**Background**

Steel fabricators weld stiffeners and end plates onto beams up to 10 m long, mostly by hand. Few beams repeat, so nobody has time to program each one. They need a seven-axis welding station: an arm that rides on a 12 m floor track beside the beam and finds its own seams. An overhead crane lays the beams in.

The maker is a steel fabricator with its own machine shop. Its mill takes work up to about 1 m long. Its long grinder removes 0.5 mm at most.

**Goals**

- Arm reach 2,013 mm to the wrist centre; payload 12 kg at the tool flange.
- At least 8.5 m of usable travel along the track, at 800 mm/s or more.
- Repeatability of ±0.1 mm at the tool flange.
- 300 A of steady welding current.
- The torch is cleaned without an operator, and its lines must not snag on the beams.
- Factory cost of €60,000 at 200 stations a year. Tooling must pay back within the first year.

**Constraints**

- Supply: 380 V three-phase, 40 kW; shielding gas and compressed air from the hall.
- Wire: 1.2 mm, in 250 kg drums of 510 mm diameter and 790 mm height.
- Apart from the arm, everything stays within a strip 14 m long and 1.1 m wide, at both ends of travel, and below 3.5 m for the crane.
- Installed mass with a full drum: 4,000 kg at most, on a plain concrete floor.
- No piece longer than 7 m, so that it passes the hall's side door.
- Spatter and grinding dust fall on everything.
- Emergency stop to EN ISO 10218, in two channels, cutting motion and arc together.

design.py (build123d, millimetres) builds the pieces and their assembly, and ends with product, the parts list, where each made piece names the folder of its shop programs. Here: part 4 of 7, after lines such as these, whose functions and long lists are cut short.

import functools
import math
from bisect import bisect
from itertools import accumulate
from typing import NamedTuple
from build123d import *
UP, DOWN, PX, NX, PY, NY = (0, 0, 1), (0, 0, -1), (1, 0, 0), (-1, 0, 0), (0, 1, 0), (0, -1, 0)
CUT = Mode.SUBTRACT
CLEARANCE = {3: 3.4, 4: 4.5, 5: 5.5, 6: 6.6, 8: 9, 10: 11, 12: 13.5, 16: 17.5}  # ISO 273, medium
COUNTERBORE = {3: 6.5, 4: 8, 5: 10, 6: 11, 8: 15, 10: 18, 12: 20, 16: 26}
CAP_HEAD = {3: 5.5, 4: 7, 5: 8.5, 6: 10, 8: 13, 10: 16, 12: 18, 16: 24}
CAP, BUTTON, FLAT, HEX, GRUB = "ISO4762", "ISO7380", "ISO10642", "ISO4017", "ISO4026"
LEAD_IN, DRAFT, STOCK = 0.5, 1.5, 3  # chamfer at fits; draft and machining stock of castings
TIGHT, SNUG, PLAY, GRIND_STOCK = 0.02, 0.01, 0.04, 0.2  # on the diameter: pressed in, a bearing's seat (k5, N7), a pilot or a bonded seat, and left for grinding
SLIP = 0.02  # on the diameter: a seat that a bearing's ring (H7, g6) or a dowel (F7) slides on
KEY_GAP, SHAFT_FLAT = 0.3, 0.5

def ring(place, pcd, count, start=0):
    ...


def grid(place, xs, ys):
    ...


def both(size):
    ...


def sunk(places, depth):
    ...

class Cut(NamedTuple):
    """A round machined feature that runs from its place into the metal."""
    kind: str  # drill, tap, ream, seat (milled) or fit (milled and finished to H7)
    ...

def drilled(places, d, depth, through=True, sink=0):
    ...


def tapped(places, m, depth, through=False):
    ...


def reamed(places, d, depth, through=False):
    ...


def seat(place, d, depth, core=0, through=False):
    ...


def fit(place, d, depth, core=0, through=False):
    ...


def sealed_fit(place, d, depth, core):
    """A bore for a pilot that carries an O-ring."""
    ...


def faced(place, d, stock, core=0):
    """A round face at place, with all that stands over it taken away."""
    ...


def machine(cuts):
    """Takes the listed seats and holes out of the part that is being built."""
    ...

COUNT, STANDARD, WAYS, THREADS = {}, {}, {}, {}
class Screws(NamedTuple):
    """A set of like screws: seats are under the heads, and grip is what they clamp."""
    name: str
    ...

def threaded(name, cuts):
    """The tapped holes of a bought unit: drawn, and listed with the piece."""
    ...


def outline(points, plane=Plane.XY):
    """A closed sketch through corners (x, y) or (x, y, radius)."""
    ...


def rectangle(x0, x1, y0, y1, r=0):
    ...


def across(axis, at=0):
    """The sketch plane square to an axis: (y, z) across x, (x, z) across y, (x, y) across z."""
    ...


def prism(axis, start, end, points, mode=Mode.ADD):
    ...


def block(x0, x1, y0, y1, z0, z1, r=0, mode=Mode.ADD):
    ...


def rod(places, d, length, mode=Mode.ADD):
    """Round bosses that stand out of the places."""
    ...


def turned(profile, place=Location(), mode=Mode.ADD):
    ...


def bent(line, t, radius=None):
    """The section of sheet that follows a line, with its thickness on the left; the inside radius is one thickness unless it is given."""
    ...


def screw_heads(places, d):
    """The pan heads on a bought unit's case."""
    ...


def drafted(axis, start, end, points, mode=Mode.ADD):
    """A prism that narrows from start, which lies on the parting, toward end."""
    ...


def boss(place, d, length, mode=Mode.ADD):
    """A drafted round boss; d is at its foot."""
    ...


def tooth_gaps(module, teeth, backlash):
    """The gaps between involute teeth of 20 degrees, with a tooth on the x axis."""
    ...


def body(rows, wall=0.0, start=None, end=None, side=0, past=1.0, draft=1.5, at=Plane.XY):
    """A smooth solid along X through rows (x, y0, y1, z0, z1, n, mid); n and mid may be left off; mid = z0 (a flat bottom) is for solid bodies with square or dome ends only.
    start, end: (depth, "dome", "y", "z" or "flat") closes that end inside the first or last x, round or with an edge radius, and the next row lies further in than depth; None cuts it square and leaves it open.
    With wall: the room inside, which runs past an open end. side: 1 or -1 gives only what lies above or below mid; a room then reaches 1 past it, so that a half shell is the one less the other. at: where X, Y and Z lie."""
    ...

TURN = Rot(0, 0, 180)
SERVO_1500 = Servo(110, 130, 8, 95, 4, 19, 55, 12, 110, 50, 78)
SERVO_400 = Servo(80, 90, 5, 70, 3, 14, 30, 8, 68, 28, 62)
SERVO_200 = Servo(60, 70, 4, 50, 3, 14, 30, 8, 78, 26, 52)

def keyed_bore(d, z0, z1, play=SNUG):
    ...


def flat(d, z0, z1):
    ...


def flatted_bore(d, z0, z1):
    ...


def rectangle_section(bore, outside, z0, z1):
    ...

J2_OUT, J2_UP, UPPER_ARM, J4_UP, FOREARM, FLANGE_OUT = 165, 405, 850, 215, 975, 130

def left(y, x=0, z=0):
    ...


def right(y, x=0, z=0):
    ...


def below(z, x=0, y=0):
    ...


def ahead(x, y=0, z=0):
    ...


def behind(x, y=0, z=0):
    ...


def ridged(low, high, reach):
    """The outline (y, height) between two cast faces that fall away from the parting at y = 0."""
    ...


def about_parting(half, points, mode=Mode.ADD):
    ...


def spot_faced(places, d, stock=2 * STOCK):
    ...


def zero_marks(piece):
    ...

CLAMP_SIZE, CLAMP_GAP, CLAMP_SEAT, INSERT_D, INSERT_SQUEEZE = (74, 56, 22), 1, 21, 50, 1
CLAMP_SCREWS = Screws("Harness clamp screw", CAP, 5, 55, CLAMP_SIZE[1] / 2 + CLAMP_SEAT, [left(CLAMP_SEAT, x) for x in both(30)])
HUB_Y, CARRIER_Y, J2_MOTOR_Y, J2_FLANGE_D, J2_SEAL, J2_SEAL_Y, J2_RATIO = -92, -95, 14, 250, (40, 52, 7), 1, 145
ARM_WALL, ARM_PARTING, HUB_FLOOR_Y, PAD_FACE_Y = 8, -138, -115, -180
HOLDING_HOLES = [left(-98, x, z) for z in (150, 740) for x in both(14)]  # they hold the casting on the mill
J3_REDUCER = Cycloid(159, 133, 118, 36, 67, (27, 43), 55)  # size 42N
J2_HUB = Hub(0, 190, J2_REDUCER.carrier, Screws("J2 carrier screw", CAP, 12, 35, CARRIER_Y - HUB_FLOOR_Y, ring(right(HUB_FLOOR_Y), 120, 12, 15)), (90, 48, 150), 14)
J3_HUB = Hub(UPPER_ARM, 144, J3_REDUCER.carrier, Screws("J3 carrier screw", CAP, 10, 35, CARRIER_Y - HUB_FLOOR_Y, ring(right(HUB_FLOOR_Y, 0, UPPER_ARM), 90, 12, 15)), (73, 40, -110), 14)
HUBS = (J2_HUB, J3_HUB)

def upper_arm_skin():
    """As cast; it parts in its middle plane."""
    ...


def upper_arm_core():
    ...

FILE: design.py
def upper_arm_cuts():
    cuts = drilled(HOLDING_HOLES, 5.5, 16)
    for hub in HUBS:
        screws = hub.cover_screws()
        cuts += screws.at(screws.seats[:3]).thread() + screws.at(screws.seats[3:]).thread(12)
        cuts += faced(left(HUB_Y, 0, hub.z), hub.boss + 2, STOCK) + fit(left(HUB_Y, 0, hub.z), hub.carrier, HUB_Y - CARRIER_Y)
        cuts += spot_faced(hub.screws.seats, CAP_HEAD[hub.screws.m] + 4, STOCK) + hub.screws.at([left(CARRIER_Y, p.position.X, p.position.Z) for p in hub.screws.seats]).clear()
    return cuts


def make_upper_arm():
    with BuildPart() as part:
        add(upper_arm_skin())
        add(upper_arm_core(), mode=CUT)
        for hub in HUBS:
            extrude(hub.drop(-4, PAD_FACE_Y), 2 * STOCK, mode=CUT)
        machine(upper_arm_cuts() + zero_marks("Upper arm"))
    return part.part


def make_window_cover(hub):
    screws = hub.cover_screws()
    with BuildPart() as part:
        extrude(hub.drop(1, PAD_FACE_Y), screws.grip)
        extrude(hub.drop(hub.rim - 2, PAD_FACE_Y - screws.grip), 5, taper=45)
        extrude(hub.drop(hub.rim, PAD_FACE_Y), 6, taper=40, mode=CUT)
        machine(screws.clear())
    return part.part


def make_shoulder_cover():
    return make_window_cover(J2_HUB)


def make_elbow_cover():
    return make_window_cover(J3_HUB)


# ---- elbow (its origin is on J3) and J4

ELBOW_HUB_D, ELBOW_HUB_Y, BARREL_X, WEB_HALF, WEB_WALL, WEB_HOLE, WEB_HOLE_D = 184, (-88, 52), (140, 318), 50, 9, (185, 95), 44
BARREL = [(0, 125), (174, 125), (184, 155), (184, 283), (200, 295), (200, 330), (0, 330)]
WEB = [(0, 0), (56, -68), (292, 132), (292, 200), (160, 200), (160, 140), (-20, 78)]
LUG = rectangle(175, 250, J4_UP + 60, J4_UP + 104, 8)
BARREL_FACE_D, WEB_TAPER = 182, 36  # the barrel's milled back cuts into the web, whose wall follows it inside and tapers out
J3_MOTOR_Y, J3_SEAL, J3_SEAL_Y, J3_RATIO = 30, (35, 47, 7), 18, 126
J3_CLAMP_Y = CARRIER_Y + J3_REDUCER.flange[1]
J3_MOTOR = left(J3_MOTOR_Y) * TURN
J4_MOTOR_X, J4_SEAT_Y, J4_OFFSET, J4_PINION_D, J4_RATIO = 212, 72, -30, 22, 60
# The pinion runs in a cartridge, in two angular-contact bearings 7905 back to back, which take its thrust both ways; the motor's keyed shaft only slides into it.
CARTRIDGE_T, CARTRIDGE_D, CARTRIDGE_CORNERS, J4_PINION_BEARING, J4_PINION_BEARING_ZS, J4_PINION_END, SHIM_T = 17, 50, 104, (25, 42, 9), (-31, -20), -65, 0.5
J4_SEAT = left(J4_SEAT_Y, J4_MOTOR_X, J4_UP + J4_OFFSET) * TURN
J4_MOTOR = J4_SEAT * Pos(0, 0, CARTRIDGE_T)
J4_BEARING, J4_BEARING_X, J4_RACE, J4_FRONT_SEAL, J4_REAR_SEAL, J4_BORE, J4_FACE_X, J4_FLANGE_D = (80, 165, 22), 268, 124, (140, 170, 12), (55, 72, 8), 45, 331, 176
J4_BEARING_END, J4_AXIS = J4_BEARING_X + J4_BEARING[2], ahead(0, 0, J4_UP)
# The shim behind the ring gear is ground to the measured stack: it moves the gear along its axis, and so sets the backlash.
GEAR_SHIM_SHEET, GEAR_SHIM_T, J4_GEAR_D = 2, 1.7, 112
FLANGE_T, SHELF_Z, BRACKET_T = 14, -70, 5

J3_CASE_SCREWS = Screws("J3 case screw", CAP, 6, 30, 16, ring(right(J3_CLAMP_Y - 16), 146, 16, 11.25))
J3_MOTOR_SCREWS = SERVO_1500.screws("J3 motor screw", J3_MOTOR, 30)
J4_MOTOR_SCREWS = SERVO_400.screws("J4 motor screw", J4_MOTOR, 35)._replace(grip=SERVO_400.plate + CARTRIDGE_T)
J4_PLUGS = Screws("J4 grease plug", GRUB, 8, 8, 0, [behind(BARREL_X[0], y, J4_UP + z) for y, z in ((30, 62), (-70, 0))])  # inlet and outlet
ELBOW_PLUGS = Screws("Elbow grease plug", GRUB, 8, 8, 0, [left(J3_MOTOR_Y, 0, z) for z in both(66)])
# the screws round J4 are placed along its axis
J4_RACE_SCREWS = Screws("J4 bearing screw", CAP, 5, 35, J4_BEARING[2], ring(Pos(0, 0, J4_BEARING_END), 148, 8, 22.5))
J4_GEAR_SCREWS = Screws("J4 gear screw", CAP, 5, 25, J4_BEARING[2] - 6 + GEAR_SHIM_T, ring(Pos(0, 0, J4_BEARING_END - 6), 97, 4))
J4_FLANGE_SCREWS = Screws("J4 flange screw", CAP, 5, 45, 33, ring(Pos(0, 0, J4_BEARING_END + 33), 97, 8, 22.5))
FOREARM_SCREWS = Screws("Forearm screw", CAP, 6, 25, FLANGE_T, ring(Pos(0, 0, J4_FACE_X + FLANGE_T), 158, 8, 22.5))
# Both dowels are pressed into the forearm. In the J4 flange the first has a hole, and the second a slot that points at the first
FOREARM_DOWELS, FOREARM_DOWEL, DOWEL_SLOT_TRAVEL = ring(Pos(0, 0, J4_FACE_X), 158, 2), (6, 16), 1
BRACKET_SCREWS = Screws("Feeder bracket screw", CAP, 6, 16, BRACKET_T, grid(below(BARREL_X[0] - BRACKET_T), both(50), both(35)))
FEEDER_SCREWS = Screws("Feeder screw", BUTTON, 6, 20, BRACKET_T, [below(SHELF_Z, x, y) for x in (-105, 20) for y in (-38, 15)])


@functools.cache
def elbow_skin():
    """As cast; it parts at y = 0."""
    floor, x, z = J4_SEAT_Y + STOCK, J4_MOTOR_X, J4_UP + J4_OFFSET
    with BuildPart() as part:
        turned(BARREL, J4_AXIS)
        prism("z", 0, 2 * J4_UP, [(h, y) for y, h in ridged(BARREL_X[0] - 5, BARREL_X[1] + 5, 110)], Mode.INTERSECT)
        turned([(0, ELBOW_HUB_Y[0]), (ELBOW_HUB_D - 5, ELBOW_HUB_Y[0], 3), (ELBOW_HUB_D, 0), (ELBOW_HUB_D - 3, ELBOW_HUB_Y[1], 3), (0, ELBOW_HUB_Y[1])], left(0))
        about_parting(WEB_HALF, WEB)
        about_parting(32, LUG)
        drafted("y", 0, floor, rectangle(x - 50, x + 50, z - 50, z + 50, 14))
        extrude(outline(rectangle(x - 44, x + 44, z - 44, z + 44, 12), across("y", floor)), 30, dir=PY, taper=-3, mode=CUT)
        turned([(0, J3_MOTOR_Y + STOCK), (158, J3_MOTOR_Y + STOCK), (162, 60), (0, 60)], left(0), CUT)
    return part.part


@functools.cache
def elbow_cores():
    """The hub's bore, the barrel's bore and the hollow web."""
    with BuildPart() as hub:
        turned([(0, -125), (150, -125), (154, ELBOW_HUB_Y[0]), (154, J3_CLAMP_Y - STOCK), (127, J3_CLAMP_Y - STOCK), (127, -28), (112, -22), (112, 8, 4), (34, 8), (34, 33), (31, 75), (0, 75)], left(0))
    with BuildPart() as barrel:
        turned([(0, 90), (52, 90), (52, 160), (160, 160, 5), (160, 244, 5), (128, 244), (128, J4_BEARING_X + STOCK), (159, J4_BEARING_X + STOCK), (159, 370), (0, 370)], J4_AXIS)
        block(150, J4_BEARING_X - 8, J4_SEAT_Y - 13, ELBOW_HUB_D / 2, 0, 2 * J4_UP, mode=CUT)
    with BuildPart() as web:
        extrude(offset(outline(WEB, across("y")), -WEB_WALL, mode=Mode.PRIVATE), WEB_HALF - WEB_WALL, both=True)
        rod(left(-WEB_HALF), ELBOW_HUB_D, 2 * WEB_HALF, CUT)
        wide, narrow, step = BARREL_FACE_D + 2 * WEB_WALL, ELBOW_HUB_D - 6, BARREL_X[0] + WEB_WALL
        turned([(0, 0), (wide, 0), (wide, step), (narrow, step + WEB_TAPER), (narrow, BARREL_X[1]), (0, BARREL_X[1])], J4_AXIS, CUT)
        block(150, BARREL_X[1], *both(WEB_HALF), J4_UP + J4_OFFSET - 50, J4_UP, mode=CUT)
        for face in (left, right):
            boss(face(0, *WEB_HOLE), WEB_HOLE_D - 4, WEB_HALF + 35)
    return hub.part, barrel.part, web.part


def j4_motor_pocket():
    x, z = J4_MOTOR_X, J4_UP + J4_OFFSET
    return outline(rectangle(x - 43, x + 43, z - 43, z + 43, 11), across("y", J4_SEAT_Y))


WEB_FACES = [left(WEB_HALF - 2, *WEB_HOLE), right(2 - WEB_HALF, *WEB_HOLE)]

def elbow_cuts():
    front, rear, along = ahead(BARREL_X[1], 0, J4_UP), behind(BARREL_X[0], 0, J4_UP), J4_AXIS.inverse()
    pilot_y = J3_MOTOR_Y - SERVO_1500.pilot_length - 0.5
    cuts = seat(right(ELBOW_HUB_Y[0]), J3_REDUCER.outside + 1, J3_CLAMP_Y - ELBOW_HUB_Y[0], 127) + sealed_fit(right(J3_CLAMP_Y), J3_REDUCER.pilot, 26, 120) + J3_CASE_SCREWS.thread()
    cuts += faced(J3_MOTOR, 156, STOCK, 34) + fit(J3_MOTOR, SERVO_1500.pilot, J3_MOTOR_Y - pilot_y, 34) + fit(left(pilot_y), J3_SEAL[1], pilot_y - J3_SEAL_Y, 34) + seat(left(J3_SEAL_Y), 39, 10, 34, True)
    cuts += J3_MOTOR_SCREWS.thread() + ELBOW_PLUGS.thread() + drilled(sunk(ELBOW_PLUGS.seats, 10), 6, 50, False)
    cuts += fit(J4_SEAT, CARTRIDGE_D, 15, through=True) + J4_PLUGS.thread(20)
    cuts += [c._replace(depth=14, through=c.place.position.Z > J4_UP) for c in J4_MOTOR_SCREWS.thread()]
    cuts += spot_faced(WEB_FACES, 62, 3) + [c for p in WEB_FACES for c in fit(p, WEB_HOLE_D, WEB_WALL, 38, True)]
    cuts += faced(front, 204, 5, 159) + fit(front, J4_FRONT_SEAL[1], J4_FRONT_SEAL[2] + 0.5, 159) + fit(front * Pos(0, 0, -12.5), J4_BEARING[1], BARREL_X[1] - 12.5 - J4_BEARING_X, 128) + J4_RACE_SCREWS.inside(along).thread()
    return cuts + faced(rear, BARREL_FACE_D, 26, 52) + fit(rear, J4_REAR_SEAL[1], J4_REAR_SEAL[2] + 1, 52) + seat(rear * Pos(0, 0, -9), 58, 11, 52, True) + BRACKET_SCREWS.inside(along).thread()


def make_elbow():
    with BuildPart() as part:
        add(elbow_skin())
        add(elbow_cores(), mode=CUT)
        extrude(j4_motor_pocket(), STOCK, dir=PY, mode=CUT)
        machine(elbow_cuts() + zero_marks("Elbow"))
    return part.part


def make_web_cap():
    with BuildPart() as part:
        turned([(WEB_HOLE_D - 4, -10), (WEB_HOLE_D - 1, -10), (WEB_HOLE_D + 1, -8), (WEB_HOLE_D + 1, -7.1), (WEB_HOLE_D - 0.1, -7.1), (WEB_HOLE_D - 0.1, 0), (60, 0), (60, 6, 2), (30, 6), (28, 4), (0, 4), (0, 1), (WEB_HOLE_D - 4, 1)])
    return part.part


def make_j4_outer_ring():
    with BuildPart() as part:
        turned([(J4_RACE + 0.1, J4_BEARING_X), (J4_BEARING[1] - PLAY, J4_BEARING_X, 1), (J4_BEARING[1] - PLAY, J4_BEARING_END, 1), (J4_RACE + 0.1, J4_BEARING_END)])
        machine(J4_RACE_SCREWS.clear())
    return part.part


def make_j4_inner_ring():
    with BuildPart() as part:
        turned([(J4_BEARING[0], J4_BEARING_X, 1), (J4_RACE, J4_BEARING_X), (J4_RACE, J4_BEARING_END), (J4_BEARING[0], J4_BEARING_END, 1)])
        machine(J4_GEAR_SCREWS.clear(counterbore=6))
        threaded("J4 bearing inner ring", J4_FLANGE_SCREWS.thread())
    return part.part


def make_j4_ring_gear():
    """Drawn up to the pinion."""
    face, back, pilot = J4_MOTOR_X + J4_PINION_D / 2 + 0.5, J4_BEARING_X - GEAR_SHIM_T, J4_BEARING[0] - PLAY
    with BuildPart() as part:
        turned([(76, face), (J4_GEAR_D, face, 2), (J4_GEAR_D, back), (pilot, back), (pilot, J4_BEARING_X + 7, LEAD_IN), (66, J4_BEARING_X + 7), (66, face + 12)])
        threaded("J4 ring gear", J4_GEAR_SCREWS.thread())
    return part.part


def make_j4_gear_shim():
    """z = 0 is the ring gear's back."""
    with BuildPart() as part:
        turned(rectangle_section(J4_BEARING[0] + 0.5, J4_GEAR_D, 0, GEAR_SHIM_T))
        machine(drilled([Pos(p.position.X, p.position.Y, GEAR_SHIM_T) for p in J4_GEAR_SCREWS.seats], 6, GEAR_SHIM_T))
    return part.part


def make_j4_pinion():
    """z = 0 is the motor's face. A shim on its shoulder sets where its teeth bear."""
    (d, _, width), (front, rear), top = J4_PINION_BEARING, J4_PINION_BEARING_ZS, -SERVO_400.pilot_length - 0.5
    shoulder, thread = front - SHIM_T, rear + width - 2
    with BuildPart() as part:
        turned([(0, top), (d, top, LEAD_IN), (d, thread), (d + SNUG, thread), (d + SNUG, shoulder), (30, shoulder), (30, shoulder - 3), (J4_PINION_D, shoulder - 3), (J4_PINION_D, J4_PINION_END, 2), (0, J4_PINION_END)])
        keyed_bore(SERVO_400.shaft, -SERVO_400.shaft_length - 1, top, PLAY)
    THREADS["J4 pinion"] = [{"male": True, "d": d, "pitch": 1.5, "from": [0, 0, top], "to": [0, 0, thread]}]
    return part.part


def cartridge_profile():
    (_, outside, width), (front, rear), pilot = J4_PINION_BEARING, J4_PINION_BEARING_ZS, -SERVO_400.pilot_length - 0.5
    bore, spigot = outside - SNUG, CARTRIDGE_D - PLAY
    return [(bore, front, LEAD_IN), (spigot, front, LEAD_IN), (spigot, -CARTRIDGE_T), (CARTRIDGE_CORNERS, -CARTRIDGE_T), (CARTRIDGE_CORNERS, 0), (SERVO_400.pilot, 0, LEAD_IN), (SERVO_400.pilot, pilot),
            (bore, pilot, LEAD_IN), (bore, rear), (outside - 5, rear), (outside - 5, front + width), (bore, front + width)]


def cartridge_outline():
    return rectangle(*both(SERVO_400.flange / 2), *both(SERVO_400.flange / 2))


def cartridge_cuts():
    return J4_MOTOR_SCREWS.inside(J4_MOTOR).clear(CARTRIDGE_T, SERVO_400.plate)


def make_j4_cartridge():
    with BuildPart() as part:
        turned(cartridge_profile())
        prism("z", J4_PINION_END, 0, cartridge_outline(), Mode.INTERSECT)
        machine(cartridge_cuts())
    return part.part


J4_TUBE_END, J4_FLANGE_T = 307, J4_FACE_X - BARREL_X[1] - 1
J4_FLANGE = [(J4_REAR_SEAL[0], J4_BEARING_END - 8, LEAD_IN), (J4_BEARING[0] - PLAY, J4_BEARING_END - 8, LEAD_IN), (J4_BEARING[0] - PLAY, J4_BEARING_END), (112, J4_BEARING_END), (112, J4_BEARING_END + 8),
             (J4_FRONT_SEAL[0], J4_BEARING_END + 8, 1), (J4_FRONT_SEAL[0], BARREL_X[1] + 1), (J4_FLANGE_D, BARREL_X[1] + 1, 1), (J4_FLANGE_D, J4_FACE_X, 1), (J4_BORE, J4_FACE_X, 1), (J4_BORE, J4_TUBE_END), (J4_REAR_SEAL[0], J4_TUBE_END)]
J4_TUBE = [(J4_BORE, BARREL_X[0] - 2, 1), (J4_REAR_SEAL[0] - PLAY, BARREL_X[0] - 2, 1), (J4_REAR_SEAL[0] - PLAY, J4_TUBE_END, LEAD_IN), (J4_BORE, J4_TUBE_END, LEAD_IN)]


def j4_flange_cuts():
    return J4_FLANGE_SCREWS.clear(counterbore=J4_FACE_X - J4_BEARING_END - J4_FLANGE_SCREWS.grip) + FOREARM_SCREWS.thread(J4_FLANGE_T) + reamed(FOREARM_DOWELS[:1], FOREARM_DOWEL[0] + SLIP, J4_FLANGE_T, True)


def dowel_slot(wider=0):
    with BuildSketch(FOREARM_DOWELS[1]) as sketch:
        SlotCenterToCenter(DOWEL_SLOT_TRAVEL, FOREARM_DOWEL[0] + PLAY + 2 * wider)
    return sketch.sketch


def make_j4_flange():
    with BuildPart() as part:
        turned(J4_FLANGE)
        extrude(dowel_slot(), -J4_FLANGE_T, mode=CUT)
        extrude(dowel_slot(LEAD_IN), -LEAD_IN, taper=45, mode=CUT)
        machine(j4_flange_cuts() + zero_marks("J4 flange"))
    return part.part


def make_j4_tube():
    with BuildPart() as part:
        turned(J4_TUBE)
    return part.part


# the wire feeder behind the elbow; its origin is on J4's axis, over J3
FEEDER_X, FEEDER_Y, FEEDER_TOP, DOOR_Y, FEEDER_HINGE_XS = (-160, 80), (-55, 32), 132, 108, (-110, 30)
ELBOW_CLAMP = Plane((-74, -25, SHELF_Z - CLAMP_SIZE[1] / 2), NY, PX).location  # under the feeder's shelf
FEEDER_PORTS = {"wire": (0, 0), "weld": (0, 35), "water": (-25, 70), "return": (20, 70), "gas": (-5, -38), "feeder": (-35, -30)}  # on its back


def feeder_bracket_cuts():
    return CLAMP_SCREWS.inside(ELBOW_CLAMP.inverse()).thread(BRACKET_T)


def make_feeder_bracket():
    upright = BARREL_X[0]
    with BuildPart() as part:
        prism("y", FEEDER_Y[0] - 10, DOOR_Y + 14, bent([(FEEDER_X[0] + 30, SHELF_Z), (upright, SHELF_Z), (upright, 52)], BRACKET_T))
        prism("x", upright - BRACKET_T, upright, [(70, 60), (DOOR_Y + 20, 60), (DOOR_Y + 20, -45), (70, -45, 12)], CUT)
        rod(ahead(upright - BRACKET_T), 62, BRACKET_T, CUT)
        machine(BRACKET_SCREWS.inside(ahead(0).inverse()).clear() + FEEDER_SCREWS.clear() + feeder_bracket_cuts())
    return part.part


def make_wire_feeder():
    (x0, x1), floor = FEEDER_X, SHELF_Z + BRACKET_T
    with BuildPart() as part:
        prism("y", *FEEDER_Y, [(x0, floor), (x1 - 30, floor), (x1, -30, 10), (x1, FEEDER_TOP - 5, 20), (x0, FEEDER_TOP, 25)])
        block(-90, 5, *FEEDER_Y, floor, floor + 2, mode=CUT)  # between its feet
        rod(ahead(x1), 42, 28)
        rod([behind(x0, y, z) for y, z in FEEDER_PORTS.values()], 20, 18)
        screw_heads([right(FEEDER_Y[0], x, z) for x in FEEDER_HINGE_XS for z in (5, 85)], 18)
        for x in FEEDER_HINGE_XS:
            block(x - 22, x + 22, FEEDER_Y[1] - 24, FEEDER_Y[1], FEEDER_TOP - 12, FEEDER_TOP, mode=CUT)
            rod(ahead(x - 20, FEEDER_Y[1] - 6.5, FEEDER_TOP - 7), 12, 40)
        threaded("Wire feeder", FEEDER_SCREWS.thread())
    return part.part


def make_feeder_door():
    x0, x1 = FEEDER_X
    with BuildPart() as part:
        prism("y", FEEDER_Y[1], DOOR_Y, [(x0, -45, 8), (x1 - 35, -45, 8), (x1 - 35, 15, 10), (x1, 45, 10), (x1, FEEDER_TOP - 5, 20), (x0, FEEDER_TOP, 25)])
        prism("x", x0 - 1, x1 + 1, [(0, -60), (DOOR_Y, -60), (DOOR_Y, FEEDER_TOP - 35, 20), (DOOR_Y - 28, FEEDER_TOP + 1, 20), (0, FEEDER_TOP + 1)], Mode.INTERSECT)
        prism("y", DOOR_Y - 3, DOOR_Y, rectangle(-62, -36, -25, 20, 5), CUT)
        prism("y", DOOR_Y - 3, DOOR_Y + 2, rectangle(-57, -41, -20, 8, 3))
    return part.part


# ---- forearm (its origin is on J4's axis, over J3)

FOREARM_WALL, FOREARM_SIDE, FORK_X, FORK_HALF, MOTOR_SEAT_Y, BELT_Y, SIDE_COVER_TOP, SIDE_COVER_T = 7, 72, 815, 55, 59, 83.5, 93, 2.5
FOREARM_NECK = [(338, -66, 66, 66, 2), (380, -62, 60, 58, 3.5), (450, -60, 56, 56, 5), (575, -61, 40, 56, 5)]  # x, top, bottom, half width, fullness
FORK_END = 53
FOREARM_SIDE_VIEW = [(545, -42, 18), (730, -42, 80), (805, -22, 90), (880, -28, 70), (945, -FORK_END, 60), (FOREARM + FORK_END, -FORK_END, FORK_END - 1), (FOREARM + FORK_END, FORK_END, FORK_END - 1), (955, FORK_END, 100), (800, 76, 150), (620, 88, 60), (545, 66, 18)]
J5_MOTOR_AT, J6_MOTOR_AT, MOTOR_TEETH, J5_TEETH, J6_TEETH, BELT_WIDTH, TENSION = (615, 30), (705, 30), 28, 42, 42, 9, 1.5
J5_MOTOR, J6_MOTOR = right(MOTOR_SEAT_Y, *J5_MOTOR_AT) * TURN, left(-MOTOR_SEAT_Y, *J6_MOTOR_AT)  # their sockets look away from each other, J6's at the opening in the fork
WRIST_MOTORS = (J5_MOTOR, J6_MOTOR)
WAVE_PILOT, WAVE_FLANGE, WAVE_OUTPUT, WAVE_Y, WAVE_RATIO = 70, 90, 58, (36, 66, 74), 50  # strain wave unit size 20
TRUNNION_D, TRUNNION_BEARING, SHAFT_BEARING, IDLER_BEARING = 36, (25, 37, 7), (8, 16, 5), (6, 19, 6)  # 6805, 688, 626
PINION_BEARING, J6_BEARING = (10, 26, 8), (60, 78, 10)  # angular-contact pairs 7000 and 71812
# J6, 40:1 in all: belt 42:28 to the shaft in J5's axis, spur gears 20:18 over two idlers in the wrist's cheek, and a two-start duplex worm (the pinion) on a ring gear of 48 teeth
SPUR_MODULE, SPUR_WIDTH, SPUR_BACKLASH, SHAFT_TEETH, IDLER_TEETH, PINION_TEETH = 1, 8, 0.05, 18, 30, 20
WORM_MODULE, WORM_STARTS, RING_TEETH, J6_PINION_D = 1.5, 2, 48, 16
J6_GEAR_D = WORM_MODULE * RING_TEETH
TRAIN_TEETH = (SHAFT_TEETH, IDLER_TEETH, IDLER_TEETH, PINION_TEETH)
TRAIN_STEPS = [0, *accumulate(SPUR_MODULE * (a + b) / 2 for a, b in zip(TRAIN_TEETH, TRAIN_TEETH[1:]))]
TRAIN_ANGLE = 180 + math.degrees(math.acos((J6_GEAR_D + J6_PINION_D) / 2 / TRAIN_STEPS[-1]))
TRAIN = [(step * math.cos(math.radians(TRAIN_ANGLE)), step * math.sin(math.radians(TRAIN_ANGLE))) for step in TRAIN_STEPS]
IDLERS_AT, J6_PINION_AT = TRAIN[1:3], TRAIN[3]
WRIST = Pos(FOREARM, 0, 0)

WRIST_MOTOR_SCREWS = Screws("Wrist motor screw", CAP, 4, 20, FOREARM_SIDE - MOTOR_SEAT_Y, ring(below(MOTOR_SEAT_Y - FOREARM_SIDE), SERVO_200.pcd, 4, 45))
WAVE_SCREWS = Screws("J5 case screw", CAP, 3, 16, WAVE_Y[2] - WAVE_Y[1], ring(left(WAVE_Y[2]), 81, 12, 15))
WRIST_SCREWS = Screws("Wrist screw", CAP, 4, 20, 10, ring(right(WAVE_Y[0] - 10), 50, 8, TRAIN_ANGLE + 22.5)[1:-1])  # none behind the gears
TRUNNION_SCREWS = Screws("Trunnion screw", FLAT, 4, 12, 4, ring(right(-FOREARM_SIDE - 4), 64, 8, TRAIN_ANGLE))
SIDE_COVER_SPOTS = [(560, 52), (660, 75), (770, 67), (880, 54), (565, -29), (690, -29), (908, -27)]
SIDE_COVER_HOLE = 4.8  # ISO 273, coarse
SIDE_COVER_SCREWS = Screws("Side cover screw", CAP, 4, 12, 4, [face(way * (FOREARM_SIDE + 4), x, z) for face, way in ((left, 1), (right, -1)) for x, z in SIDE_COVER_SPOTS])


def forearm_neck(wall=0):
    return body([(x, top, bottom, -half, half, n, 0) for x, top, bottom, half, n in FOREARM_NECK], wall, at=Plane((0, 0, 0), PX, PY))


@functools.cache
def forearm_skin():
    """As cast; it parts at y = 0."""
    with BuildPart() as part:
        rod(ahead(J4_FACE_X - 10), J4_FLANGE_D, FLANGE_T + 20)
        prism("z", -100, 100, [(h, y) for y, h in ridged(J4_FACE_X - 4, J4_FACE_X + FLANGE_T + 4, 95)], Mode.INTERSECT)
        add(forearm_neck())
        about_parting(FOREARM_SIDE + STOCK, FOREARM_SIDE_VIEW)
    return part.part


def forearm_prints():
    with BuildPart() as part:
        rod(behind(J4_FACE_X + FLANGE_T), 90, 65)
        about_parting(FORK_HALF, rectangle(FORK_X, FOREARM + 95, -90, 115, 10))
        for motor in WRIST_MOTORS:
            boss(motor * Pos(0, 0, 2 * MOTOR_SEAT_Y - 8), 79, 55)
    return part.part


@functools.cache
def forearm_core():
    """Neck, motor room and the gap of the fork."""
    with BuildPart() as part:
        extrude(offset(outline(FOREARM_SIDE_VIEW, across("y")), -FOREARM_WALL - 1, mode=Mode.PRIVATE), MOTOR_SEAT_Y - STOCK, both=True)
        block(FORK_X - FOREARM_WALL, 2 * FOREARM, -100, 100, -100, 100, mode=CUT)
        add(forearm_neck(FOREARM_WALL))
        rod(ahead(FORK_X - 20, 0, 20), 56, 30)
        add(forearm_prints())
    return part.part


def motor_pilot_slot(motor):
    """The motor slides to tension its belt."""
    with BuildSketch(Plane(motor)) as sketch:
        SlotCenterToCenter(2 * TENSION, SERVO_200.pilot + 0.1)
    return sketch.sketch


def motor_screw_slots(motor):
    with BuildSketch(Plane(motor)) as sketch:
        with PolarLocations(SERVO_200.pcd / 2, 4, 45, rotate=False):
            SlotCenterToCenter(2 * TENSION, CLEARANCE[4])
    return sketch.sketch


def forearm_cuts():
    cheek = FOREARM_SIDE - FORK_HALF
    cuts = SIDE_COVER_SCREWS.thread(cheek)
    for motor in WRIST_MOTORS:
        cuts += seat(motor * Pos(0, 0, MOTOR_SEAT_Y + FOREARM_SIDE), 85, FOREARM_SIDE - MOTOR_SEAT_Y + STOCK, 76, True) + faced(motor, 84, STOCK)
    cuts += seat(WRIST * left(FOREARM_SIDE), WAVE_FLANGE + 1, FOREARM_SIDE - WAVE_Y[1]) + fit(WRIST * left(WAVE_Y[1]), WAVE_PILOT, WAVE_Y[1] - FORK_HALF, through=True)
    cuts += WAVE_SCREWS.inside(WRIST.inverse()).thread(WAVE_Y[1] - FORK_HALF) + TRUNNION_SCREWS.inside(WRIST.inverse()).thread()
    return cuts + fit(WRIST * right(-FOREARM_SIDE), TRUNNION_D, cheek, through=True) + [c._replace(place=WRIST * c.place) for c in wrist_screw_ways(-FOREARM_SIDE, cheek)]


def wrist_screw_ways(y, depth):
    """The wrist's screws and their driver come in through these."""
    return drilled([right(y, p.position.X, p.position.Z) for p in WRIST_SCREWS.seats], 7.5, depth)


def forearm_flange_cuts():
    screws = FOREARM_SCREWS.inside(ahead(0).inverse())
    return drilled(sunk(screws.seats, -1), CLEARANCE[screws.m], FLANGE_T + 1) + reamed([ahead(0) * p * Rot(180, 0, 0) for p in FOREARM_DOWELS], FOREARM_DOWEL[0], 9)


def screw_lands():
    """Milled from either side for the heads of the flange's screws: how near to the middle, and the outline."""
    x0, x1, reach = J4_FACE_X + FLANGE_T, J4_FACE_X + FLANGE_T + 12.2, J4_FLANGE_D / 2 + 14
    return [(67, rectangle(x0, x1, *both(reach))), (24, rectangle(x0, x1, 61.5, reach, 6)), (24, rectangle(x0, x1, -reach, -61.5, 6))]


def make_forearm():
    with BuildPart() as part:
        add(forearm_skin())
        add(forearm_core(), mode=CUT)
        block(0, J4_FACE_X, -100, 100, -100, 100, mode=CUT)
        for way in both(1):
            for depth, points in screw_lands():
                prism("y", *sorted((way * depth, way * J4_FLANGE_D)), points, CUT)
        for way in both(1):
            block(500, 2 * FOREARM, *sorted((way * FOREARM_SIDE, way * 100)), -100, 100, mode=CUT)
        for motor in WRIST_MOTORS:
            extrude(motor_pilot_slot(motor), 20, both=True, mode=CUT)
            extrude(motor_screw_slots(motor), 20, both=True, mode=CUT)
        machine(forearm_cuts() + forearm_flange_cuts() + zero_marks("Forearm"))
    return part.part


@functools.cache
def make_left_side_cover():
    edge = lambda inset: Plane.XZ.offset(-FOREARM_SIDE) * offset(outline(FOREARM_SIDE_VIEW), -inset, mode=Mode.PRIVATE).face()
    screws, height = SIDE_COVER_SCREWS.at(SIDE_COVER_SCREWS.seats[:len(SIDE_COVER_SPOTS)]), SIDE_COVER_TOP - FOREARM_SIDE
    with BuildPart() as room:
        extrude(-edge(3 + SIDE_COVER_T), height - SIDE_COVER_T, taper=10)
        rod(sunk(screws.seats, screws.grip), 12, height, CUT)
    with BuildPart() as part:
        extrude(-edge(3), height, taper=10)
        chamfer(part.faces().sort_by(Axis.Y)[-1].edges(), 2)
        add(room.part, mode=CUT)
        machine(drilled(screws.seats, SIDE_COVER_HOLE, screws.grip) + spot_faced(screws.seats, COUNTERBORE[screws.m], height))
    return part.part


def make_right_side_cover():
    with BuildPart() as part:
        add(mirror(make_left_side_cover(), Plane.XZ, mode=Mode.PRIVATE))
    return part.part


# ---- J5 and J6 (the origin is the wrist's centre; the tool points down)

WRIST_HALF, PASSAGE_HALF, PASSAGE_Z, CHEEK_Y, GEAR_ROOM_Y, WRIST_FOOT, NOSE_END, NOSE_D = 52, 26, -44, -43.5, -34, -92, -118, 104
WRIST_FRONT, WRIST_BACK = 50, -62  # its back houses the worm
WRIST_SIDE_VIEW = [(WRIST_FRONT, WRIST_FOOT), (WRIST_FRONT, -52, 25), (40, -22, 25), (40, 40, 39.5), (-40, 40, 39.5), (-40, -14, 25), (WRIST_BACK, -50, 25), (WRIST_BACK, WRIST_FOOT, 6)]
GEAR_CHAMBER, NOSE_PILOT, J6_SEAL, J6_SEAL_Z, J6_BORE, TOOL_FLANGE_D = 77, 83, (55, 63, 5), -47, 50, 80
J6_NUT, J6_NUT_Z, J6_KEY, J6_KEY_Z, J6_KEY_DEPTH, FINE_PITCH = (58, 68, 6), -60, (6, 4, 20), -75, 2.5, 1  # lock nut: thread, outside, height; key DIN 6885-3
WORM_SHOULDER, WORM_SPAN, PRELOAD_D, PRELOAD_THREAD = 3, 52, 28, 10  # the wall behind the near bearing, the room between the two, and the screw behind the far one
WORM_BEARING_ZS = [-WORM_SHOULDER - SHIM_T - PINION_BEARING[2], -WORM_SHOULDER - SHIM_T - 2 * PINION_BEARING[2] - WORM_SPAN]
PRELOAD_LENGTH, WORM_MOUTH = WRIST_HALF - GEAR_ROOM_Y + WORM_BEARING_ZS[1], left(WRIST_HALF, *J6_PINION_AT)
SPUR_Y, IDLER_SPACER_T = (GEAR_ROOM_Y + CHEEK_Y) / 2, (GEAR_ROOM_Y - CHEEK_Y - IDLER_BEARING[2]) / 2
CHEEK_SCREWS = Screws("Cheek screw", FLAT, 4, 16, WRIST_HALF + CHEEK_Y, [right(-WRIST_HALF, x, z) for x, z in ((40, -78), (-52, -85), (17.5, 28), (-27.5, 18.5), (8, -44))])
CHEEK_DOWELS, DOWEL_DEPTH = [right(GEAR_ROOM_Y, *at) for at in IDLERS_AT], 4.5  # they carry the idlers and locate the cover
NOSE_RING_SCREWS = Screws("Nose screw", CAP, 4, 30, 21, ring(below(WRIST_FOOT - 21), 92, 4, 45))
J6_PLUGS = Screws("J6 grease plug", GRUB, 6, 5, 0, [behind(WRIST_BACK, 0, J6_PINION_AT[1]), ahead(WRIST_FRONT, 0, J6_PINION_AT[1])])  # inlet and outlet
TORCH_SCREWS = Screws("Torch screw", CAP, 4, 16, 8, ring(below(-FLANGE_OUT - 8), 70, 6))
TOOL_DOWEL = ring(below(-FLANGE_OUT), 70, 1, 30)


def make_wave_case():
    foot, flange, top = WAVE_Y
    with BuildPart() as part:
        turned([(WAVE_OUTPUT + 0.1, FORK_HALF), (WAVE_PILOT - PLAY, FORK_HALF, LEAD_IN), (WAVE_PILOT - PLAY, flange), (WAVE_FLANGE, flange), (WAVE_FLANGE, top, LEAD_IN), (20.1, top), (20.1, top - 1.9), (50.2, top - 1.9), (50.2, flange + 0.1), (WAVE_OUTPUT + 0.1, flange + 0.1)])
        machine(WAVE_SCREWS.inside(left(0)).clear())
    return part.part


def make_wave_output():
    with BuildPart() as part:
        turned([(0, WAVE_Y[0]), (WAVE_OUTPUT - PLAY, WAVE_Y[0], LEAD_IN), (WAVE_OUTPUT - PLAY, WAVE_Y[1]), (0, WAVE_Y[1])])
        threaded("J5 reducer output", WRIST_SCREWS.inside(left(0)).thread())
    return part.part


def make_wave_input():
    _, flange, top = WAVE_Y
    with BuildPart() as part:
        turned([(0, flange + 0.2), (50, flange + 0.2), (50, top - 2), (20, top - 2), (20, BELT_Y - 5.5), (8, BELT_Y - 5.5), (8, BELT_Y + 5.5, LEAD_IN), (0, BELT_Y + 5.5)])
        flat(8, BELT_Y - 5.5, BELT_Y + 6)
    return part.part


TRUNNION_END, TRUNNION_TOP = WRIST_HALF - TRUNNION_BEARING[2], FOREARM_SIDE + TRUNNION_SCREWS.grip
SHAFT_SEAT, J6_SEAT = SHAFT_BEARING[1] - SNUG, J6_BEARING[1] - SNUG
TRUNNION_JOURNAL = TRUNNION_BEARING[0] - SLIP  # it slides into its bearing inside the fork, on medium-strength retaining compound

TRUNNION = [(SHAFT_SEAT, TRUNNION_END, 0.3), (TRUNNION_JOURNAL, TRUNNION_END, LEAD_IN), (TRUNNION_JOURNAL, WRIST_HALF), (28, WRIST_HALF), (28, FORK_HALF), (TRUNNION_D - PLAY, FORK_HALF, LEAD_IN), (TRUNNION_D - PLAY, FOREARM_SIDE),
            (76, FOREARM_SIDE), (76, TRUNNION_TOP, LEAD_IN), (SHAFT_SEAT, TRUNNION_TOP, 0.3), (SHAFT_SEAT, TRUNNION_TOP - 5), (13, TRUNNION_TOP - 5), (13, TRUNNION_END + 5), (SHAFT_SEAT, TRUNNION_END + 5)]
J6_SHAFT_D, J6_SHAFT_FLATS = SHAFT_BEARING[0], [(-SPUR_Y - 9, SPUR_WIDTH / 2 - SPUR_Y), (BELT_Y - 5.5, BELT_Y + 10)]
J6_JOURNAL = J6_SHAFT_D + SNUG / 2
J6_SHAFT = [(0, -SPUR_Y - SPUR_WIDTH / 2), (J6_JOURNAL, -SPUR_Y - SPUR_WIDTH / 2, LEAD_IN), (J6_JOURNAL, TRUNNION_END + 5), (10, TRUNNION_END + 5), (10, TRUNNION_TOP - 5), (J6_JOURNAL, TRUNNION_TOP - 5), (J6_JOURNAL, BELT_Y + 5.5, LEAD_IN), (0, BELT_Y + 5.5)]


def trunnion_cuts():
    return TRUNNION_SCREWS.inside(right(0)).clear()


def make_trunnion():
    with BuildPart() as part:
        turned(TRUNNION)
        machine(trunnion_cuts())
    return part.part


def make_j6_shaft():
    with BuildPart() as part:
        turned(J6_SHAFT)
        for ends in J6_SHAFT_FLATS:
            flat(J6_SHAFT_D, *ends)
    return part.part


def gear_room():
    with BuildSketch() as sketch:
        for at, teeth in zip(TRAIN, TRAIN_TEETH):
            with Locations(at):
                Circle(SPUR_MODULE * (teeth + 2) / 2 + 1.5)
    return across("y", GEAR_ROOM_Y) * sketch.sketch


def wrist_housing_cuts():
    foot, chamber = below(WRIST_FOOT), J6_SEAL_Z - J6_SEAL[2] - 0.5 - WRIST_FOOT
    screw_holes = drilled([left(WAVE_Y[0], p.position.X, p.position.Z) for p in WRIST_SCREWS.seats], CLEARANCE[4], WRIST_SCREWS.grip)
    cuts = fit(left(WRIST_HALF), WAVE_OUTPUT, WRIST_HALF - WAVE_Y[0]) + screw_holes + wrist_screw_ways(CHEEK_Y, -CHEEK_Y - PASSAGE_HALF)
    cuts += CHEEK_SCREWS.thread() + reamed(CHEEK_DOWELS, IDLER_BEARING[0], DOWEL_DEPTH) + seat(right(GEAR_ROOM_Y, *J6_PINION_AT), 20, WORM_SHOULDER, through=True)
    cuts += seat(WORM_MOUTH, PRELOAD_D - FINE_PITCH, PRELOAD_THREAD + 4) + [Cut("fit", WORM_MOUTH, PINION_BEARING[1] - SNUG, WRIST_HALF - GEAR_ROOM_Y - WORM_SHOULDER, False)]
    cuts += fit(foot, NOSE_PILOT, NOSE_TOP - WRIST_FOOT + 0.5) + seat(foot, GEAR_CHAMBER, chamber) + fit(foot * Pos(0, 0, -chamber), J6_SEAL[1], J6_SEAL[2] + 0.5)
    return cuts + seat(below(J6_SEAL_Z), 57, 3.5) + NOSE_RING_SCREWS.thread()


def wrist_port_cuts():
    walls = (J6_PINION_AT[0] - WRIST_BACK - PINION_BEARING[1] / 2 + 1, WRIST_FRONT - GEAR_CHAMBER / 2 + 1)
    return [c for p, wall in zip(J6_PLUGS.seats, walls) for c in tapped([p], J6_PLUGS.m, wall, True)] + zero_marks("Wrist housing")


def make_wrist_housing():
    with BuildPart() as part:
        prism("y", CHEEK_Y, WRIST_HALF, WRIST_SIDE_VIEW)
        block(*both(-WRIST_BACK), *both(PASSAGE_HALF), PASSAGE_Z, 60, mode=CUT)
        extrude(gear_room(), 20, dir=NY, mode=CUT)
        machine(wrist_housing_cuts() + wrist_port_cuts() + tapped([WORM_MOUTH], PRELOAD_D, PRELOAD_THREAD + 2, True))
    return part.part


def cheek_cover_cuts():
    face, t = right(-WRIST_HALF), WRIST_HALF + CHEEK_Y
    return fit(face, TRUNNION_BEARING[1] - SNUG, TRUNNION_BEARING[2]) + seat(face * Pos(0, 0, -TRUNNION_BEARING[2]), 33, t - TRUNNION_BEARING[2], through=True) + wrist_screw_ways(-WRIST_HALF, t) + CHEEK_SCREWS.clear() + reamed([right(-WRIST_HALF, *at) for at in IDLERS_AT], IDLER_BEARING[0], t, True)


def make_cheek_cover():
    with BuildPart() as part:
        prism("y", -WRIST_HALF, CHEEK_Y, WRIST_SIDE_VIEW)
        machine(cheek_cover_cuts())
    return part.part


def make_j6_pinion():
    """The worm, drawn up to its pitch circle; z = 0 is the floor of the gears' room. The shim behind its near bearing sets the backlash."""
    (near, far), journal, middle = WORM_BEARING_ZS, PINION_BEARING[0] + SNUG / 2, GEAR_ROOM_Y
    gear, neck, worm = GEAR_ROOM_Y - SPUR_Y - SPUR_WIDTH / 2, 12.5, J6_PINION_D - 0.2
    with BuildPart() as part:
        turned([(0, far), (journal, far, LEAD_IN), (journal, far + PINION_BEARING[2]), (neck, far + PINION_BEARING[2]), (neck, middle - 13), (worm, middle - 13, 1), (worm, middle + 13, 1), (neck, middle + 13),
                (neck, near), (journal, near), (journal, gear, 0.3), (8, gear), (8, gear + SPUR_WIDTH, LEAD_IN), (0, gear + SPUR_WIDTH)])
        flat(8, gear, gear + SPUR_WIDTH)
    return part.part


def make_spur_gear(teeth, bore, turn=0, on_flat=True):
    """z = 0 is the middle of its face; turn: where a tooth points."""
    with BuildPart() as part:
        rod(Pos(0, 0, -SPUR_WIDTH / 2), SPUR_MODULE * (teeth + 2), SPUR_WIDTH)
        extrude(Rot(0, 0, turn) * tooth_gaps(SPUR_MODULE, teeth, SPUR_BACKLASH), SPUR_WIDTH, both=True, mode=CUT)
        if on_flat:
            flatted_bore(bore, *both(SPUR_WIDTH))
        else:
            rod(Pos(0, 0, -IDLER_BEARING[2] / 2), bore - SNUG, SPUR_WIDTH, CUT)
            rod(Pos(0, 0, -SPUR_WIDTH / 2), bore - 2, SPUR_WIDTH, CUT)
    return part.part


PRELOAD_RECESS = (20, 2)  # clears the inner ring
PRELOAD_SCREW = [(0, PRELOAD_RECESS[1] - PRELOAD_LENGTH), (PRELOAD_RECESS[0], PRELOAD_RECESS[1] - PRELOAD_LENGTH), (PRELOAD_RECESS[0], -PRELOAD_LENGTH),
                 (25.5, -PRELOAD_LENGTH, 0.3), (25.5, -PRELOAD_THREAD), (PRELOAD_D, -PRELOAD_THREAD, 0.7), (PRELOAD_D, 0, 0.7), (0, 0)]


def preload_screw_cuts():
    """For a pin driver."""
    return drilled(ring(Location(), 16, 2), 4, 5, False)


def make_preload_screw():
    """Bears on the outer ring of the worm's far bearing."""
    with BuildPart() as part:
        turned(PRELOAD_SCREW)
        machine(preload_screw_cuts())
    return part.part


NOSE_TOP = WRIST_FOOT + 4
WRIST_NOSE = [(J6_SEAT, NOSE_END, LEAD_IN), (NOSE_D, NOSE_END, 3), (NOSE_D, WRIST_FOOT, 1), (NOSE_PILOT - PLAY, WRIST_FOOT), (NOSE_PILOT - PLAY, NOSE_TOP, LEAD_IN), (J6_SEAT, NOSE_TOP, LEAD_IN),
              (J6_SEAT, NOSE_TOP - J6_BEARING[2]), (73, NOSE_TOP - J6_BEARING[2]), (73, NOSE_END + J6_BEARING[2]), (J6_SEAT, NOSE_END + J6_BEARING[2])]
J6_THREAD = (J6_NUT_Z - 1.5, J6_NUT_Z + J6_NUT[2] + 0.5)
TOOL_FLANGE = [(J6_BORE, -FLANGE_OUT, LEAD_IN), (TOOL_FLANGE_D, -FLANGE_OUT, LEAD_IN), (TOOL_FLANGE_D, NOSE_END - 1, LEAD_IN), (65, NOSE_END - 1), (65, NOSE_END), (J6_BEARING[0] + SNUG, NOSE_END),
               (J6_BEARING[0] + SNUG, J6_THREAD[0] - 2, LEAD_IN), (J6_NUT[0], J6_THREAD[0] - 2), (J6_NUT[0], J6_THREAD[1], 0.7), (J6_SEAL[0], J6_THREAD[1]), (J6_SEAL[0], PASSAGE_Z - 1, LEAD_IN),
               (J6_BORE + 2.4, PASSAGE_Z - 1), (J6_BORE, PASSAGE_Z - 6)]  # the mouth is flared for the torch's lines


def wrist_nose_cuts():
    return NOSE_RING_SCREWS.clear(counterbore=WRIST_FOOT - NOSE_END - NOSE_RING_SCREWS.grip)


def make_wrist_nose():
    with BuildPart() as part:
        turned(WRIST_NOSE)
        machine(wrist_nose_cuts() + zero_marks("Wrist nose"))
    return part.part


def make_j6_ring_gear():
    """The worm's wheel, drawn up to its pitch circle. It is keyed to the spindle, and the lock nut preloads the two bearings through its hub."""
    bore, low = J6_BEARING[0] + TIGHT, 2 * J6_PINION_AT[1] - J6_NUT_Z
    with BuildPart() as part:
        turned([(bore, NOSE_TOP, LEAD_IN), (65, NOSE_TOP), (65, NOSE_TOP + 1), (68, NOSE_TOP + 1), (68, low), (J6_GEAR_D, low, LEAD_IN), (J6_GEAR_D, J6_NUT_Z, LEAD_IN), (bore, J6_NUT_Z)])
        block(0, J6_BEARING[0] / 2 - J6_KEY_DEPTH + J6_KEY[1] + KEY_GAP, *both(J6_KEY[0] / 2), NOSE_TOP, J6_NUT_Z, mode=CUT)
    return part.part


def j6_key_outline():
    with BuildSketch() as sketch:
        with Locations((0, J6_KEY_Z)):
            SlotOverall(J6_KEY[2], J6_KEY[0], 90)
    return across("x", J6_BEARING[0] / 2 - J6_KEY_DEPTH) * sketch.sketch


def make_j6_key():
    with BuildPart() as part:
        extrude(j6_key_outline(), J6_KEY[1], dir=PX)
    return part.part


def tool_flange_cuts():
    return TORCH_SCREWS.thread(FLANGE_OUT + NOSE_END - 1) + reamed(TOOL_DOWEL, 4, 7) + zero_marks("Tool flange")


def make_tool_flange():
    with BuildPart() as part:
        turned(TOOL_FLANGE)
        extrude(j6_key_outline(), J6_KEY[1], dir=PX, mode=CUT)
        machine(tool_flange_cuts())
    return part.part


# ---- torch, camera and pointer

TORCH_D, TORCH_END, NECK_D, NECK_BEND_Z, NECK_ANGLE, NECK_RADIUS, NECK_REACH, NOZZLE_LENGTH = 60, -335, 18, -565, 45, 70, 80, 68
NECK_END = Pos(0, 0, NECK_BEND_Z) * Rot(0, NECK_ANGLE, 0) * Pos(0, 0, -NECK_REACH)
PLATE_T, PLATE_HALF, MOUNT_PLATE_Z, EXTENSION_Z, EXTENSION_END, HEIGHT_PLATE_Z, SLOT_Z, PIVOT = 8, 20, (-215, -148), -200, 80, (-295, -175), (-285, -225), (104, -262)
ANGLE_BLOCK, CAMERA_TILT, CAMERA_SIZE, CAMERA_PLATE_T, CAMERA_PLATE_X, INSULATOR_T, SWING = (32, 30, 44), 18, (55, 155, 100), 3, 30, 4, 14
CAMERA = Pos(PIVOT[0], 0, PIVOT[1]) * Rot(0, CAMERA_TILT, 0)
CAMERA_BUSH, CAMERA_BUSH_FLANGE = (6, 4.5), (9, 1.5)  # sleeve and flange of the bushes that keep the camera's screws off the plate
POINTER, POINTER_ARM_Z, POINTER_ARM_T = (0, -165), -190, 5
TORCH_FLAT, EXTENSION_T, INSULATOR = TORCH_D / 2, 10, (20, 65, -27, 27)
TORCH_BORE, TORCH_FLOOR, LEAD_PORT_Z = 44, -180, -165  # the leads of camera and pointer leave the bore by a port at each side

MOUNT_PLATE_SCREWS = Screws("Camera mount screw", CAP, 5, 16, PLATE_T, [ahead(TORCH_FLAT + PLATE_T, y, -160) for y in both(10)])
EXTENSION_SCREWS = Screws("Extension screw", FLAT, 4, 20, PLATE_T, [face(x, y, EXTENSION_Z) for face, x in ((behind, TORCH_FLAT), (ahead, EXTENSION_END + PLATE_T)) for y in both(11)])
HEIGHT_SCREWS = Screws("Height screw", CAP, 5, 16, PLATE_T, [behind(EXTENSION_END, 0, PIVOT[1] + z) for z in both(12)])
PIVOT_SCREWS = Screws("Pivot screw", CAP, 4, 12, CAMERA_PLATE_T, [left(ANGLE_BLOCK[1] / 2 + CAMERA_PLATE_T, PIVOT[0], PIVOT[1] - z) for z in (0, SWING)])
CAMERA_BUSHES = [behind(CAMERA_PLATE_X, y, z) for y in (32, 56) for z in both(18)]
CAMERA_SCREWS = Screws("Camera screw", BUTTON, 4, 16, CAMERA_BUSH_FLANGE[1] + CAMERA_PLATE_T + INSULATOR_T, sunk(CAMERA_BUSHES, -CAMERA_BUSH_FLANGE[1]))
POINTER_ARM_SCREWS = Screws("Pointer arm screw", BUTTON, 4, 12, POINTER_ARM_T, [right(-TORCH_FLAT - POINTER_ARM_T, 0, POINTER_ARM_Z - z) for z in (23, 36)])
POINTER_SCREWS = Screws("Pointer screw", BUTTON, 4, 12, POINTER_ARM_T, [below(POINTER_ARM_Z - POINTER_ARM_T, POINTER[0], POINTER[1] + y) for y in both(12)])


def make_torch_mount():
    """Collision sensor and neck holder, with flats for the brackets."""
    face = -FLANGE_OUT
    with BuildPart() as part:
        turned([(TORCH_BORE, face + 4), (J6_BORE - PLAY, face + 4, LEAD_IN), (J6_BORE - PLAY, face), (TOOL_FLANGE_D - 2, face), (TOOL_FLANGE_D - 2, face - 8, 1), (TORCH_D, face - 8), (TORCH_D, -235, 1), (50, -235), (50, -245),
                (TORCH_D - 4, -245, 1), (TORCH_D - 4, -305), (40, -315), (40, TORCH_END, 2), (0, TORCH_END), (0, TORCH_FLOOR), (TORCH_BORE, TORCH_FLOOR)])
        rod([face_at(0, 0, LEAD_PORT_Z) for face_at in (left, right)], 18, TORCH_D, CUT)
        rod(ring(Pos(0, 0, TORCH_END), 41, 18), 3.5, -317 - TORCH_END, CUT)
        block(TORCH_FLAT - 14, TORCH_FLAT, -16, 16, -220, -148)
        block(-13, 13, -TORCH_FLAT, 0, POINTER_ARM_Z - 44, POINTER_ARM_Z)
        rod(sunk(TOOL_DOWEL, 0)[0] * Rot(180, 0, 0), 4 - TIGHT, 5)
        machine(TORCH_SCREWS.clear())
        threaded("Torch mount", MOUNT_PLATE_SCREWS.thread() + POINTER_ARM_SCREWS.thread())
    return part.part


def make_torch_neck():
    with BuildPart() as part:
        with BuildLine() as path:
            FilletPolyline((0, 0, TORCH_END), (0, 0, NECK_BEND_Z), NECK_END.position, radius=NECK_RADIUS)
        with BuildSketch(Plane.XY.offset(TORCH_END)):
            Circle(NECK_D / 2)
        sweep(path=path.line)
        turned([(0, TORCH_END), (26, TORCH_END), (26, TORCH_END - 18, 3), (0, TORCH_END - 18)])
    return part.part


def make_gas_nozzle():
    """With the contact tip and the wire's end."""
    with BuildPart() as part:
        turned([(0, 0), (20, 0, 1), (20, -35), (14, -NOZZLE_LENGTH), (11, -NOZZLE_LENGTH), (14, -40), (7, -40), (6, -NOZZLE_LENGTH), (1.2, -NOZZLE_LENGTH), (1.2, -NOZZLE_LENGTH - 12), (0, -NOZZLE_LENGTH - 12)])
    return part.part


def extension_screws(end):
    return EXTENSION_SCREWS.at(EXTENSION_SCREWS.seats[2 * end:2 * end + 2])


def mount_plate_cuts():
    return MOUNT_PLATE_SCREWS.clear() + extension_screws(0).clear()


def make_camera_mount_plate():
    with BuildPart() as part:
        prism("x", TORCH_FLAT, TORCH_FLAT + PLATE_T, rectangle(*both(PLATE_HALF), *MOUNT_PLATE_Z, 4))
        machine(mount_plate_cuts())
    return part.part


def extension_plate_cuts():
    return EXTENSION_SCREWS.thread()


def make_extension_plate():
    with BuildPart() as part:
        block(TORCH_FLAT + PLATE_T, EXTENSION_END, *both(PLATE_HALF), EXTENSION_Z - EXTENSION_T / 2, EXTENSION_Z + EXTENSION_T / 2)
        machine(extension_plate_cuts())
    return part.part


def height_plate_cuts():
    return extension_screws(1).clear()


def height_plate_outline():
    return outline(rectangle(*both(PLATE_HALF), *HEIGHT_PLATE_Z, 4), across("x", EXTENSION_END))


def height_plate_slot():
    with BuildSketch(across("x", EXTENSION_END)) as slot:
        with Locations((0, sum(SLOT_Z) / 2)):
            SlotCenterToCenter(SLOT_Z[1] - SLOT_Z[0], CLEARANCE[5], 90)
    return slot.sketch


def make_height_plate():
    with BuildPart() as part:
        extrude(height_plate_outline(), PLATE_T, dir=PX)
        extrude(height_plate_slot(), PLATE_T, dir=PX, mode=CUT)
        machine(height_plate_cuts())
    return part.part


def angle_block_cuts():
    return HEIGHT_SCREWS.thread() + PIVOT_SCREWS.thread()


def make_angle_block():
    x, y, z = ANGLE_BLOCK
    with BuildPart() as part:
        block(EXTENSION_END + PLATE_T, EXTENSION_END + PLATE_T + x, *both(y / 2), PIVOT[1] - z / 2, PIVOT[1] + z / 2)
        machine(angle_block_cuts())
    return part.part
